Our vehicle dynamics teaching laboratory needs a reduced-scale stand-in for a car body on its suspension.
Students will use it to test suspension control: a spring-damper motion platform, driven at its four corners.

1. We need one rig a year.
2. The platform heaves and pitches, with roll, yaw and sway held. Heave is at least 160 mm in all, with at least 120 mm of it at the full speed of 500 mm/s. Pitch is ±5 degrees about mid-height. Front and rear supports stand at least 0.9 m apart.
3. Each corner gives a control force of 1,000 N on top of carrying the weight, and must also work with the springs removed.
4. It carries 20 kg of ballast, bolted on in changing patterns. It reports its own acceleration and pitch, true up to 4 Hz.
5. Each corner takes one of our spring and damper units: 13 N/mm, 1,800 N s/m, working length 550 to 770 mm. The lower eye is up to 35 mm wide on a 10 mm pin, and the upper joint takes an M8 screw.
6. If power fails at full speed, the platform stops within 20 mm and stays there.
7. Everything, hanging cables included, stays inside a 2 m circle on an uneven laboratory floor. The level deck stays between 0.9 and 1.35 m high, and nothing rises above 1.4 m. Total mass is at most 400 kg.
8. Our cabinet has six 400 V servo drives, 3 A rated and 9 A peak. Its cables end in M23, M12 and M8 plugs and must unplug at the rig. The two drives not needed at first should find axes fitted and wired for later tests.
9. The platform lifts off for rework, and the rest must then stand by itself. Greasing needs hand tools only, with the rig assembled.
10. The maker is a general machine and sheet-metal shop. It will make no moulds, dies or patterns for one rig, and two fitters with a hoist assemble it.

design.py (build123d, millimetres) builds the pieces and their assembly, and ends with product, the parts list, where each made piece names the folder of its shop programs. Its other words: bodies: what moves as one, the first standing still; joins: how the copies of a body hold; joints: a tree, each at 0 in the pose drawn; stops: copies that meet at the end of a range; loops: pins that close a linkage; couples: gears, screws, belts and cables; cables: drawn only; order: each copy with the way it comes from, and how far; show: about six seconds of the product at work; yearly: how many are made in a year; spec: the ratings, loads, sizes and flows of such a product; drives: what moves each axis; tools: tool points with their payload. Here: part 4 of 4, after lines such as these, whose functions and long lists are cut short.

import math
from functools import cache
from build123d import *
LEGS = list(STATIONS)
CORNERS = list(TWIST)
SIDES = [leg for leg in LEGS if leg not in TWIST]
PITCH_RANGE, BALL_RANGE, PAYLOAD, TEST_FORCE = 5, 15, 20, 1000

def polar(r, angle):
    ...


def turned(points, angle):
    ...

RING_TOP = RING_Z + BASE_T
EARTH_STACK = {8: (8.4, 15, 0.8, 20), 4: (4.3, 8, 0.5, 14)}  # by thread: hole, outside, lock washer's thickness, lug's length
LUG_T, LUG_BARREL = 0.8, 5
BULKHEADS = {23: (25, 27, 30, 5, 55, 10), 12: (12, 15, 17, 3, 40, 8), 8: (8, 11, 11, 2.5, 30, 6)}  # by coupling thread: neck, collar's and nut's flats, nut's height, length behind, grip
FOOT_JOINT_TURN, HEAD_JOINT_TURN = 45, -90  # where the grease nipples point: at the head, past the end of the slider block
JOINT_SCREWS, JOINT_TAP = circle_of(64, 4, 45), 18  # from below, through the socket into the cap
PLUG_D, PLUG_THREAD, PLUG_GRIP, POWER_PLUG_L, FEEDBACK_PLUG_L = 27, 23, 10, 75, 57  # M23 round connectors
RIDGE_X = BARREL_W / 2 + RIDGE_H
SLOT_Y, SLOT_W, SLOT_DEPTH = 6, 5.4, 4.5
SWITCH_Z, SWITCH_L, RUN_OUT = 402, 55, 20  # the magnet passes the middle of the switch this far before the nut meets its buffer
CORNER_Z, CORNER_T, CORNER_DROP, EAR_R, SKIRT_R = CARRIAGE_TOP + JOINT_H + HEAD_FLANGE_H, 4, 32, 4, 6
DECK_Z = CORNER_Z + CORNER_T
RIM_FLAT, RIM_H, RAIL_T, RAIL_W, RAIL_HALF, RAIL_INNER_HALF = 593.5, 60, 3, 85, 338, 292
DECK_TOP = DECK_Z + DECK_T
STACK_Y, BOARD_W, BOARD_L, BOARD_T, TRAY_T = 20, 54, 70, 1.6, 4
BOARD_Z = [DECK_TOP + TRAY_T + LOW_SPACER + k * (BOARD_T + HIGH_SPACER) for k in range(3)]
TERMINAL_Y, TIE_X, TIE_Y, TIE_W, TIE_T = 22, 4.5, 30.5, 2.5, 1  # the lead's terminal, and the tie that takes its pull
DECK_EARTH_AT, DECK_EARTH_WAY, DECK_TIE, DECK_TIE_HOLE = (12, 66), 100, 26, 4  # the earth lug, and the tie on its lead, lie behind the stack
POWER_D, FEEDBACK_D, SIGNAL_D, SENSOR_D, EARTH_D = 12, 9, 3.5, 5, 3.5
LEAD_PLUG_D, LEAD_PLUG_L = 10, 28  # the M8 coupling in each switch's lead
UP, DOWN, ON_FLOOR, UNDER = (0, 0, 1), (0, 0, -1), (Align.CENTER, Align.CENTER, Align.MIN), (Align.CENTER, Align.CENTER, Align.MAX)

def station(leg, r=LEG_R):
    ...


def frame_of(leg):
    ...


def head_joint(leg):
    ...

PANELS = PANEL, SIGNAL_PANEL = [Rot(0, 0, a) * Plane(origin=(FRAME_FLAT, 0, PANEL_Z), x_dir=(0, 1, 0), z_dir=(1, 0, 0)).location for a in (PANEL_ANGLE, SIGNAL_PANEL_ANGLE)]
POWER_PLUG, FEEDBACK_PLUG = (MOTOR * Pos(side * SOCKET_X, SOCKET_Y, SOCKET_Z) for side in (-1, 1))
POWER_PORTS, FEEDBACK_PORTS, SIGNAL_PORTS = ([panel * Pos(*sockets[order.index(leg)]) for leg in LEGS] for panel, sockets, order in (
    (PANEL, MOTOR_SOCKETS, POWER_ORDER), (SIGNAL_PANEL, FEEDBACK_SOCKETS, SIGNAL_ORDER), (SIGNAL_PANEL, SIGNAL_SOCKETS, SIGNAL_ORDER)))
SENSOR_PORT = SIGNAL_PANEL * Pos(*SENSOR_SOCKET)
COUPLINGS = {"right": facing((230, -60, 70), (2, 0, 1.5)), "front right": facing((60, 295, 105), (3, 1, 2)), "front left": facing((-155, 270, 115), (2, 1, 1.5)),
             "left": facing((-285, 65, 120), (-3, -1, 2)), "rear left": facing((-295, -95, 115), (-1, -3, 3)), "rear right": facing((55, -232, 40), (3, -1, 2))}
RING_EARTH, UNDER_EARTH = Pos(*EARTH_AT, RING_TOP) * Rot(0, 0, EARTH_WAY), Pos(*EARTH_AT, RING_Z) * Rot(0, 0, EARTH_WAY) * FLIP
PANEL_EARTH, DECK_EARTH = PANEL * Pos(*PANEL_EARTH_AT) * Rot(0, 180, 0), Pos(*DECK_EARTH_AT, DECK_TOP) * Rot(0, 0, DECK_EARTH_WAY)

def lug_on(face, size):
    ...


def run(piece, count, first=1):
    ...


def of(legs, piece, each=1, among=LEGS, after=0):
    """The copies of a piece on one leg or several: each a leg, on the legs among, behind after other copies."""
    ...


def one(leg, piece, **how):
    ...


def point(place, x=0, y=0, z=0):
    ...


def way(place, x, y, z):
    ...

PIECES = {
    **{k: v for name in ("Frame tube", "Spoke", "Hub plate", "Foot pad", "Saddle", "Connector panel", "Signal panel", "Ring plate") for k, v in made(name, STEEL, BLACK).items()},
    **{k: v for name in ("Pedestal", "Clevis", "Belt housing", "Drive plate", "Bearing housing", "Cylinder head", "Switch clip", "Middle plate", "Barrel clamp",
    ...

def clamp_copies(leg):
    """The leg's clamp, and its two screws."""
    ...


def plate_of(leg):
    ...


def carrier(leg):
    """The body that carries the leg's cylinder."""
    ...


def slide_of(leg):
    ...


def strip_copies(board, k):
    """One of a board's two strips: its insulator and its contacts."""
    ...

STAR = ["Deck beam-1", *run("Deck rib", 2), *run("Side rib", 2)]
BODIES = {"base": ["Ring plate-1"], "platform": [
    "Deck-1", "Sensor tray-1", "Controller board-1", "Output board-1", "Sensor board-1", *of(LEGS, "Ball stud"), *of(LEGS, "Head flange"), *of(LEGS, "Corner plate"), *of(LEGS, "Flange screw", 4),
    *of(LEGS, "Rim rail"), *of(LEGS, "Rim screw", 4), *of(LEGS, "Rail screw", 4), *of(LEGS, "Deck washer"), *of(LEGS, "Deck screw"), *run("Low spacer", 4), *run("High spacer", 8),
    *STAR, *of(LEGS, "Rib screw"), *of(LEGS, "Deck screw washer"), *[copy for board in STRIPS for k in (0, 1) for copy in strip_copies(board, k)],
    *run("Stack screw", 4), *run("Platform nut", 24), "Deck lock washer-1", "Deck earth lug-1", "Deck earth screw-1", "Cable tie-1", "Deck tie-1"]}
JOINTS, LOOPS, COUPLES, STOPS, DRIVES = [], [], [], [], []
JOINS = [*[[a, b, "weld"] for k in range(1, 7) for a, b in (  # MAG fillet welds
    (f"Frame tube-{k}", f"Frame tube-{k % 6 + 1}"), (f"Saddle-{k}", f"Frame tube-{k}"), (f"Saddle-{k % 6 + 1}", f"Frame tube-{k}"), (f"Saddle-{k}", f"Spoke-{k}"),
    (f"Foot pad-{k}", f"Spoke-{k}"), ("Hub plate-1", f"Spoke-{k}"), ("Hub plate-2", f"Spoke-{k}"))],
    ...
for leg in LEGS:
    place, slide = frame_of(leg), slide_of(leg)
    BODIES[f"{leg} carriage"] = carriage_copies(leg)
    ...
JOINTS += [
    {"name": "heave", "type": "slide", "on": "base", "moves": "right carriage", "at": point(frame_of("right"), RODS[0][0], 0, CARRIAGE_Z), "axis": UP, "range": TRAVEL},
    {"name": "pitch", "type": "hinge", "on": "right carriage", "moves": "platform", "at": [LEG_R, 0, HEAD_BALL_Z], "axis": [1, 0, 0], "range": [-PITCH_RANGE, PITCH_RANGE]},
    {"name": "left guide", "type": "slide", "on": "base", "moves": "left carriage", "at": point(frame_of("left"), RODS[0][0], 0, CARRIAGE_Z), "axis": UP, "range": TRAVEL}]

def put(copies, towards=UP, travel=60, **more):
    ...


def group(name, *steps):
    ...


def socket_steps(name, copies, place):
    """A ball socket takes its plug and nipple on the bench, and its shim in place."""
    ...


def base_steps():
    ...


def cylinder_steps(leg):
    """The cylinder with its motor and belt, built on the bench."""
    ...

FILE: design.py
def leg_steps(leg):
    outward, inward = way(frame_of(leg), 1, 0, 0), way(frame_of(leg), -1, 0, 0)
    c, bushings, dowels = lambda piece: one(leg, piece), of(leg, "Ball bushing", 4), of(leg, "Dowel", 3)
    clevis = [put(of(leg, "Clevis", 1, CORNERS)), put(of(leg, "Clevis screw", 2, CORNERS), DOWN, 40)] if leg in CORNERS else []
    return [group(f"{leg} foot", put(c("Foot plate")), put(of(leg, "Guide rod", 2), UP, 20), put(of(leg, "Rod screw", 2), DOWN, 35), put(c("Post"), DOWN, 25), put(dowels[0], UP, 20), *clevis),
            group(f"{leg} housing", put(c("Belt housing")), put(dowels[1:], UP, 20), put(c("Belt cover"), DOWN, 10), put(of(leg, "Cover screw", 4), DOWN, 15)),
            put(f"@{leg} foot", UP, 140), put(f"@{leg} housing"), put(of(leg, "Foot screw", 4), UP, 90), *cylinder_steps(leg), put(of(leg, "Lid screw", 6), UP, 30),
            put(c("Middle plate"), UP, 415), put(clamp_copies(leg)[0], inward, 20), put(clamp_copies(leg)[1:], inward, 55),
            group(f"{leg} carriage", put(c("Slider block")), put(bushings[:2], UP, 40), put(bushings[2:], DOWN, 40), put(plate_of(leg), inward, 30),
                  put(of(leg, "Slider screw", 3), outward, 65), put(of(leg, "Lip screw", 2), UP, 90)), put(f"@{leg} carriage", UP, 310)]


def wiring_steps():
    """Each panel is wired on the bench; its cables are led in under the ring, and plugged in at the legs."""
    (front, back), (signal_front, signal_back) = ([way(panel, 0, 0, side) for side in (1, -1)] for panel in PANELS)
    return [group("power panel", put("Connector panel-1"), put(run("Motor socket", 6), back, 30), put(run("Socket nut", 6), front, 25),
                  put("Earth lock washer-3", back, 10), put("Earth lug-3", back, 10), put("Earth bolt-2", back, 25), put("Earth nut-2", front, 20)),
            put("@power panel", front, 120), put(run("Panel nut", 3), front, 15),
            group("signal panel", put("Signal panel-1"), put([*run("Feedback socket", 6), *run("Signal socket", 6), "Sensor socket-1"], signal_back, 30),
                  put([*run("Socket nut", 6, 7), *run("Signal nut", 6), "Sensor nut-1"], signal_front, 25)),
            put("@signal panel", signal_front, 120), put(run("Panel nut", 3, 4), signal_front, 15),
            *[put([one(leg, "Power plug"), one(leg, "Feedback plug")], DOWN, 20) for leg in LEGS],
            *[step for leg, place in COUPLINGS.items() for step in (
                group(f"{leg} coupling", put(one(leg, "Lead socket")), put(one(leg, "Signal plug"), way(place, *UP), 10)), put(f"@{leg} coupling"))]]


def cap_steps(leg):
    """A head joint's four screws come in from either side, over the cylinder's head, and go up through the carriage."""
    sides = [1 if y > 0 else -1 for _, y in turned(JOINT_SCREWS, HEAD_JOINT_TURN)]
    return [{"put": [copy for copy, s in zip(of(leg, "Joint screw", 4), sides) if s == side], "path": [[0, 0, -85], way(frame_of(leg), 0, 100 * side, 0)]} for side in (1, -1)]


def platform_steps():
    sockets = [step for leg in LEGS for step in socket_steps(f"{leg} head socket", lambda piece: of(leg, piece), head_joint(leg))]
    strips = lambda board, towards: [group(f"{board} with strips", put(board), *[put(strip_copies(board, k), towards, 15) for k in (0, 1)]), put(f"@{board} with strips")]
    return [put(run("Piston screw", 4), UP, 45), *sockets,
            group("platform", group("star", *[put(bar) for bar in STAR]), put("@star"), put(run("Corner plate", 6), UP, 40), put(run("Rib screw", 6), UP, 25),
                  group("head balls", put(of(LEGS, "Ball stud")), put(of(LEGS, "Ball cap"), UP, 80), put(run("Head flange", 6), UP, 30)),
                  put("@head balls", DOWN, 40), put(run("Flange screw", 24), UP, 25), put(run("Rim rail", 6), UP, 70),
                  *[put(run("Rim screw", 4, 4 * k + 1), (*polar(-1, 60 * k + 30), 0), 30) for k in range(6)], put(run("Rail screw", 24), UP, 25), put(run("Platform nut", 24), DOWN, 45),
                  put("Deck-1", UP, 100), put(run("Deck washer", 6), UP, 10), put(run("Deck screw washer", 6), UP, 10), put(run("Deck screw", 6), UP, 30)),
            # Built and bonded on a flat table, with studs and caps hanging under it; the star sets the two side balls 1190 apart, and the ring's shims bring the side guides to that.
            # It is hoisted on: the six balls drop into their open sockets. The caps are screwed from below, with the cylinders run out. Four such screws free one parked leg.
            put("@platform", UP, 120), *[step for leg in LEGS for step in cap_steps(leg)],
            put("Deck lock washer-1", UP, 10), put("Deck earth lug-1", UP, 10), put("Deck earth screw-1", UP, 10), {"put": ["Deck tie-1"], "in_place": "tied"},
            put("Sensor tray-1"), put(run("Low spacer", 4)), *strips("Controller board-1", UP), put(run("High spacer", 4)), *strips("Output board-1", UP), put(run("High spacer", 4, 5)),
            *strips("Sensor board-1", DOWN), put(run("Stack screw", 4)), {"put": ["Cable tie-1"], "in_place": "tied"}]


# Cable runs: from the motor over the ring and through its opening side by side, then apart along the floor to the two panels.
# A corner leg's cables are cut 200 longer than drawn, and tied nowhere between plug and panel: the leg can turn 42 degrees from stop to stop
RUNS = {"right": [(560, -205, 350), (495, -200, 280), (390, -180, 210), (280, -150, 150), (195, -100, 65), (150, -35, 18)],
        "front right": [(440, 385, 335), (385, 325, 255), (320, 270, 200), (240, 200, 125), (165, 180, 35)],
        "front left": [(-80, 535, 325), (-15, 455, 230), (25, 375, 175), (20, 300, 95)],
        "left": [(-540, 200, 320), (-440, 205, 230), (-330, 175, 170), (-245, 140, 110)],
        "rear left": [(-430, -365, 320), (-350, -260, 205), (-265, -165, 130), (-275, -70, 22), (-315, 60, 15)],
        "rear right": [(100, -555, 350), (70, -520, 290), (20, -410, 200), (-40, -280, 90), (-90, -215, 20), (-195, 0, 15), (-270, 130, 15)]}
POWER_RUNS = {"right": [(85, 75, 15), (-10, 190, 25), (-100, 320, 10), (-150, 430, 20), (-130, 510, 70)],
              "front right": [(60, 220, 12), (-55, 305, 10), (-115, 410, 15), (-40, 490, 55)],
              "front left": [(-30, 315, 30), (-100, 345, 35), (-135, 420, 40), (-85, 505, 70)],
              "left": [(-215, 180, 60), (-245, 280, 55), (-215, 365, 100), (-100, 410, 105), (100, 450, 105)],
              "rear left": [(-370, 210, 25), (-365, 340, 85), (-245, 425, 105), (-100, 465, 108), (20, 505, 105)],
              "rear right": [(-330, 240, 35), (-325, 330, 90), (-230, 395, 105), (-100, 440, 105), (60, 480, 105)]}
FEEDBACK_RUNS = {"right": [(60, 20, 10), (-85, 105, 10), (-200, 195, 10), (-315, 290, 10), (-400, 330, 65)],
                 "front right": [(60, 195, 10), (-70, 230, 10), (-150, 255, 10), (-275, 320, 10), (-375, 370, 65)],
                 "front left": [(10, 275, 50), (-80, 250, 25), (-165, 290, 20), (-285, 370, 15), (-350, 415, 65)],
                 "left": [(-200, 180, 55), (-270, 215, 15), (-350, 255, 15), (-420, 290, 65)],
                 "rear left": [(-390, 180, 12), (-465, 210, 45)],
                 "rear right": [(-360, 220, 12), (-445, 250, 55)]}
SWITCH_DROPS = {"right": (330, -60, 165), "front right": (160, 325, 190), "front left": (-125, 330, 180), "left": (-360, 55, 185), "rear left": (-290, -200, 205), "rear right": (125, -290, 150)}
SWITCH_RUNS = {"right": [(170, -50, 35), (40, 55, 5), (-150, 120, 5), (-370, 190, 5), (-480, 150, 25), (-555, 155, 80)],
               "front right": [(-20, 270, 105), (-130, 250, 90), (-230, 215, 65), (-335, 220, 45), (-465, 170, 35), (-545, 180, 80)],
               "front left": [(-215, 240, 90), (-315, 240, 45), (-445, 190, 50), (-525, 200, 85)],
               "left": [(-245, 100, 70), (-350, 150, 25), (-485, 125, 25), (-570, 130, 80)],
               "rear left": [(-290, -45, 60), (-320, 15, 25), (-420, 70, 5), (-525, 65, 25), (-600, 85, 80)],
               "rear right": [(-10, -195, 8), (-90, -80, 5), (-200, 50, 5), (-380, 120, 5), (-510, 100, 25), (-585, 110, 80)]}
SWITCH_LEAD = [(38, 5, 378), (40, -12, 355), (34, -42, 349), (0, -52, 347), (-50, -52, 347), (-85, -55, 315), (-160, -60, 280)]  # on the leg, round the barrel
SENSOR_LEAD = [(-25, 150, DECK_TOP + 35), (-75, 385, DECK_TOP + 20), (-135, 540, DECK_Z + RIM_H), (-175, 610, DECK_Z + RIM_H + 6), (-215, 680, CORNER_Z - 20)]  # over the front rim
SENSOR_RUN = [(-280, 800, 800), (-320, 790, 550), (-325, 740, 300), (-305, 705, 110), (-275, 655, 22), (-235, 560, 10), (-250, 470, 10), (-330, 450, 50)]
BESIDE = 15  # the feedback cable runs this far beside the power cable


def cable(d, finish, start, between, end):
    """start and end: (body, point, direction); between: (body, point), each passed in the direction of its two neighbours."""
    spots = [start[1], *[q for _, q in between], end[1]]
    ways = [(Vector(*b) - Vector(*a)).normalized() + (Vector(*c) - Vector(*b)).normalized() for a, b, c in zip(spots, spots[1:], spots[2:])]
    return {"d": d, "finish": finish, "through": [list(start), *[[body, list(q), [round(v, 3) for v in w.normalized()]] for (body, q), w in zip(between, ways)], list(end)]}


def port_end(port, size):
    return "base", point(port, z=-BULKHEADS[size][4]), way(port, *UP)


def on_base(points):
    return [("base", q) for q in points]


def beside(points, gap, lift=0):
    """The same run, shifted to its left."""
    ways = [(Vector(*b[:2]) - Vector(*a[:2])).normalized() for a, b in zip([points[0], *points], [*points[1:], points[-1]])]
    return [(round(x - gap * w.Y), round(y + gap * w.X), z + lift) for (x, y, z), w in zip(points, ways)]


def leg_cables(leg):
    place, body, k = frame_of(leg), carrier(leg), LEGS.index(leg)
    plug, socket = (("base", point(COUPLINGS[leg], z=side * LEAD_PLUG_L), way(COUPLINGS[leg], *DOWN)) for side in (1, -1))
    return [cable(POWER_D, "#e8641e plastic", (body, point(place * POWER_PLUG, z=-POWER_PLUG_L), DOWN), on_base(RUNS[leg] + POWER_RUNS[leg]), port_end(POWER_PORTS[k], 23)),
            cable(FEEDBACK_D, "#3f9a3a plastic", (body, point(place * FEEDBACK_PLUG, z=-FEEDBACK_PLUG_L), DOWN), on_base(beside(RUNS[leg], BESIDE) + FEEDBACK_RUNS[leg]), port_end(FEEDBACK_PORTS[k], 23)),
            cable(SIGNAL_D, "black rubber", (body, point(place, RIDGE_X - 2, SLOT_Y, SWITCH_Z), DOWN), [*[(body, point(place, *q)) for q in SWITCH_LEAD], ("base", SWITCH_DROPS[leg])], plug),
            cable(SIGNAL_D, "black rubber", socket, on_base(SWITCH_RUNS[leg]), port_end(SIGNAL_PORTS[k], 8))]


def sensor_cable():
    z = BOARD_Z[2] + BOARD_T + SENSOR_D / 2
    return cable(SENSOR_D, "#1f9c8c plastic", ("platform", [0, STACK_Y + TERMINAL_Y + 3, z], [0, 1, 0]),
                 [*[("platform", q) for q in [(0, STACK_Y + BOARD_L / 2 + 5, z), *SENSOR_LEAD]], *on_base(SENSOR_RUN)], port_end(SENSOR_PORT, 12))


def earth_cables():
    """From the panel's earth bolt to the ring's, and from there beside the sensor's lead to the deck."""
    def lug_end(body, face, size, sense):
        return body, point(lug_on(face, size), EARTH_STACK[size][3], 0, LUG_BARREL / 2), way(face, sense, 0, 0)

    tied = [point(DECK_EARTH, x, 0, z) for x, z in ((DECK_TIE + 70, 25), (DECK_TIE + 6, EARTH_D / 2))]
    up_to_the_rim = [(-195, 560, RING_TOP + 4), (-230, 660, 150), *beside(SENSOR_RUN, -12)[2::-1]]
    return [cable(EARTH_D, "#5d7a3c plastic", lug_end("base", PANEL_EARTH, 8, 1), on_base([(-160, 620, 100), (-180, 550, 116)]), lug_end("base", UNDER_EARTH, 8, -1)),
            cable(EARTH_D, "#5d7a3c plastic", lug_end("base", RING_EARTH, 8, 1), [*on_base(up_to_the_rim), *[("platform", q) for q in [*beside(SENSOR_LEAD, -12)[:0:-1], *tied]]],
                  lug_end("platform", DECK_EARTH, 4, -1))]


def stroke(front, rear, sides, seconds):
    """A move of the front, rear and side cylinders; the left corner ones keep step with the right ones."""
    return {"move": {slide_of("front right"): front, slide_of("rear right"): rear, **{slide_of(leg): sides for leg in SIDES}}, "seconds": seconds}


# The four spring and damper units (13 N/mm, 1800 N s/m) are taken off: the drives carry the platform, and the motors' brakes hold it without power.
product = {
    "name": "Six-leg active suspension rig",
    "yearly": 1,
    "pieces": PIECES,
    "bodies": BODIES,
    "joins": JOINS,
    "joints": JOINTS,
    "stops": STOPS,
    "loops": LOOPS,
    "couples": COUPLES,
    "drives": DRIVES,
    "tools": [{"on": "Deck-1", "at": [0, 0, DECK_TOP], "payload_kg": PAYLOAD}],  # the ballast's middle: it is laid round the sensor stack, and bolted to the deck's sixteen fixing holes
    # Supply, all from a separate cabinet whose cables end in plugs with socket contacts, which screw onto the two panels from outside:
    #   400 V three-phase, behind a 16 A breaker and a type B residual-current device, from six servo drives of 3 A rated and 9 A peak, with braking resistors: orange cable (4 x 1.5 mm2 with earth) to each motor.
    #   24 V, fused 6 A: each drive's brake output, 0.75 A, on a pair of 1 mm2 in the orange cable.
    #   24 V, fused 0.5 A on a branch of its own: each limit switch, 10 mA, on its black lead (3 x 0.14 mm2) to a drive input.
    #   8 V 0.1 A from each drive: the motor's encoder and thermistor, on the green cable. The encoder keeps both ends of the stroke, and the switch guards the lower one.
    #   5 V, fused 0.5 A: the sensor stack, on the teal lead, which also brings acceleration and pitch back as 0 to 3.5 V.
    #   Stops. A corner moves 235 kg, most of it rotor. From 500 mm/s a quick stop, at the motor's peak of 5000 N, takes 7 mm with its 2 ms of delay; the brake alone takes 17.
    #   The current limit is that peak: the 1000 N of the tests bounds only the force that the controller asks for on top of the weight.
    #   A drive that faults or loses its supply drops its own brake at once. Its fault line, a corner 2 mm out of the other three's plane or off its neighbour across, or a limit switch
    #   passed faster than a creep, quick-stops all the others in the same 1 ms cycle. A dead or jammed corner so twists the platform 10 mm at most, with 430 N and 150 MPa; it yields at 17.
    #   The two-channel stop button, and the gate of the fence that keeps hands from the carriages, quick-stop all six; 50 ms later safe torque off drops, and the brakes close.
    #   The drives creep at 50 mm/s in the lowest 28 and the highest 7 mm of the stroke. The switch trips 20 mm above the lower buffer, so that either stop ends clear of it.
    #   At full stroke the side bushings stay 10 mm on their rods. A side cylinder advances to 20 mm under its carriage at most.
    #   Earth: each motor by its cable; the cabinet's conductor under the nut of the power panel's earth bolt, and 2.5 mm2 leads from there to ring and deck.
    "cables": [*[c for leg in LEGS for c in leg_cables(leg)], sensor_cable(), *earth_cables()],
    "order": [*base_steps(), *[step for leg in LEGS for step in leg_steps(leg)], *wiring_steps(), *platform_steps()],
    "show": [stroke(120, 120, 150, 1.2), stroke(45, 45, 30, 0.9), stroke(85, 5, 30, 0.7), stroke(5, 85, 70, 1.2), stroke(-25, -25, 0, 1.2), stroke(0, 0, 0, 0.8)],
    "spec": {"grams": 317000,
             "loads": [{"on": one("rear right", "Corner plate"), "newtons": TEST_FORCE, "way": list(DOWN), "at": point(station("rear right"), z=DECK_Z)}]},
}
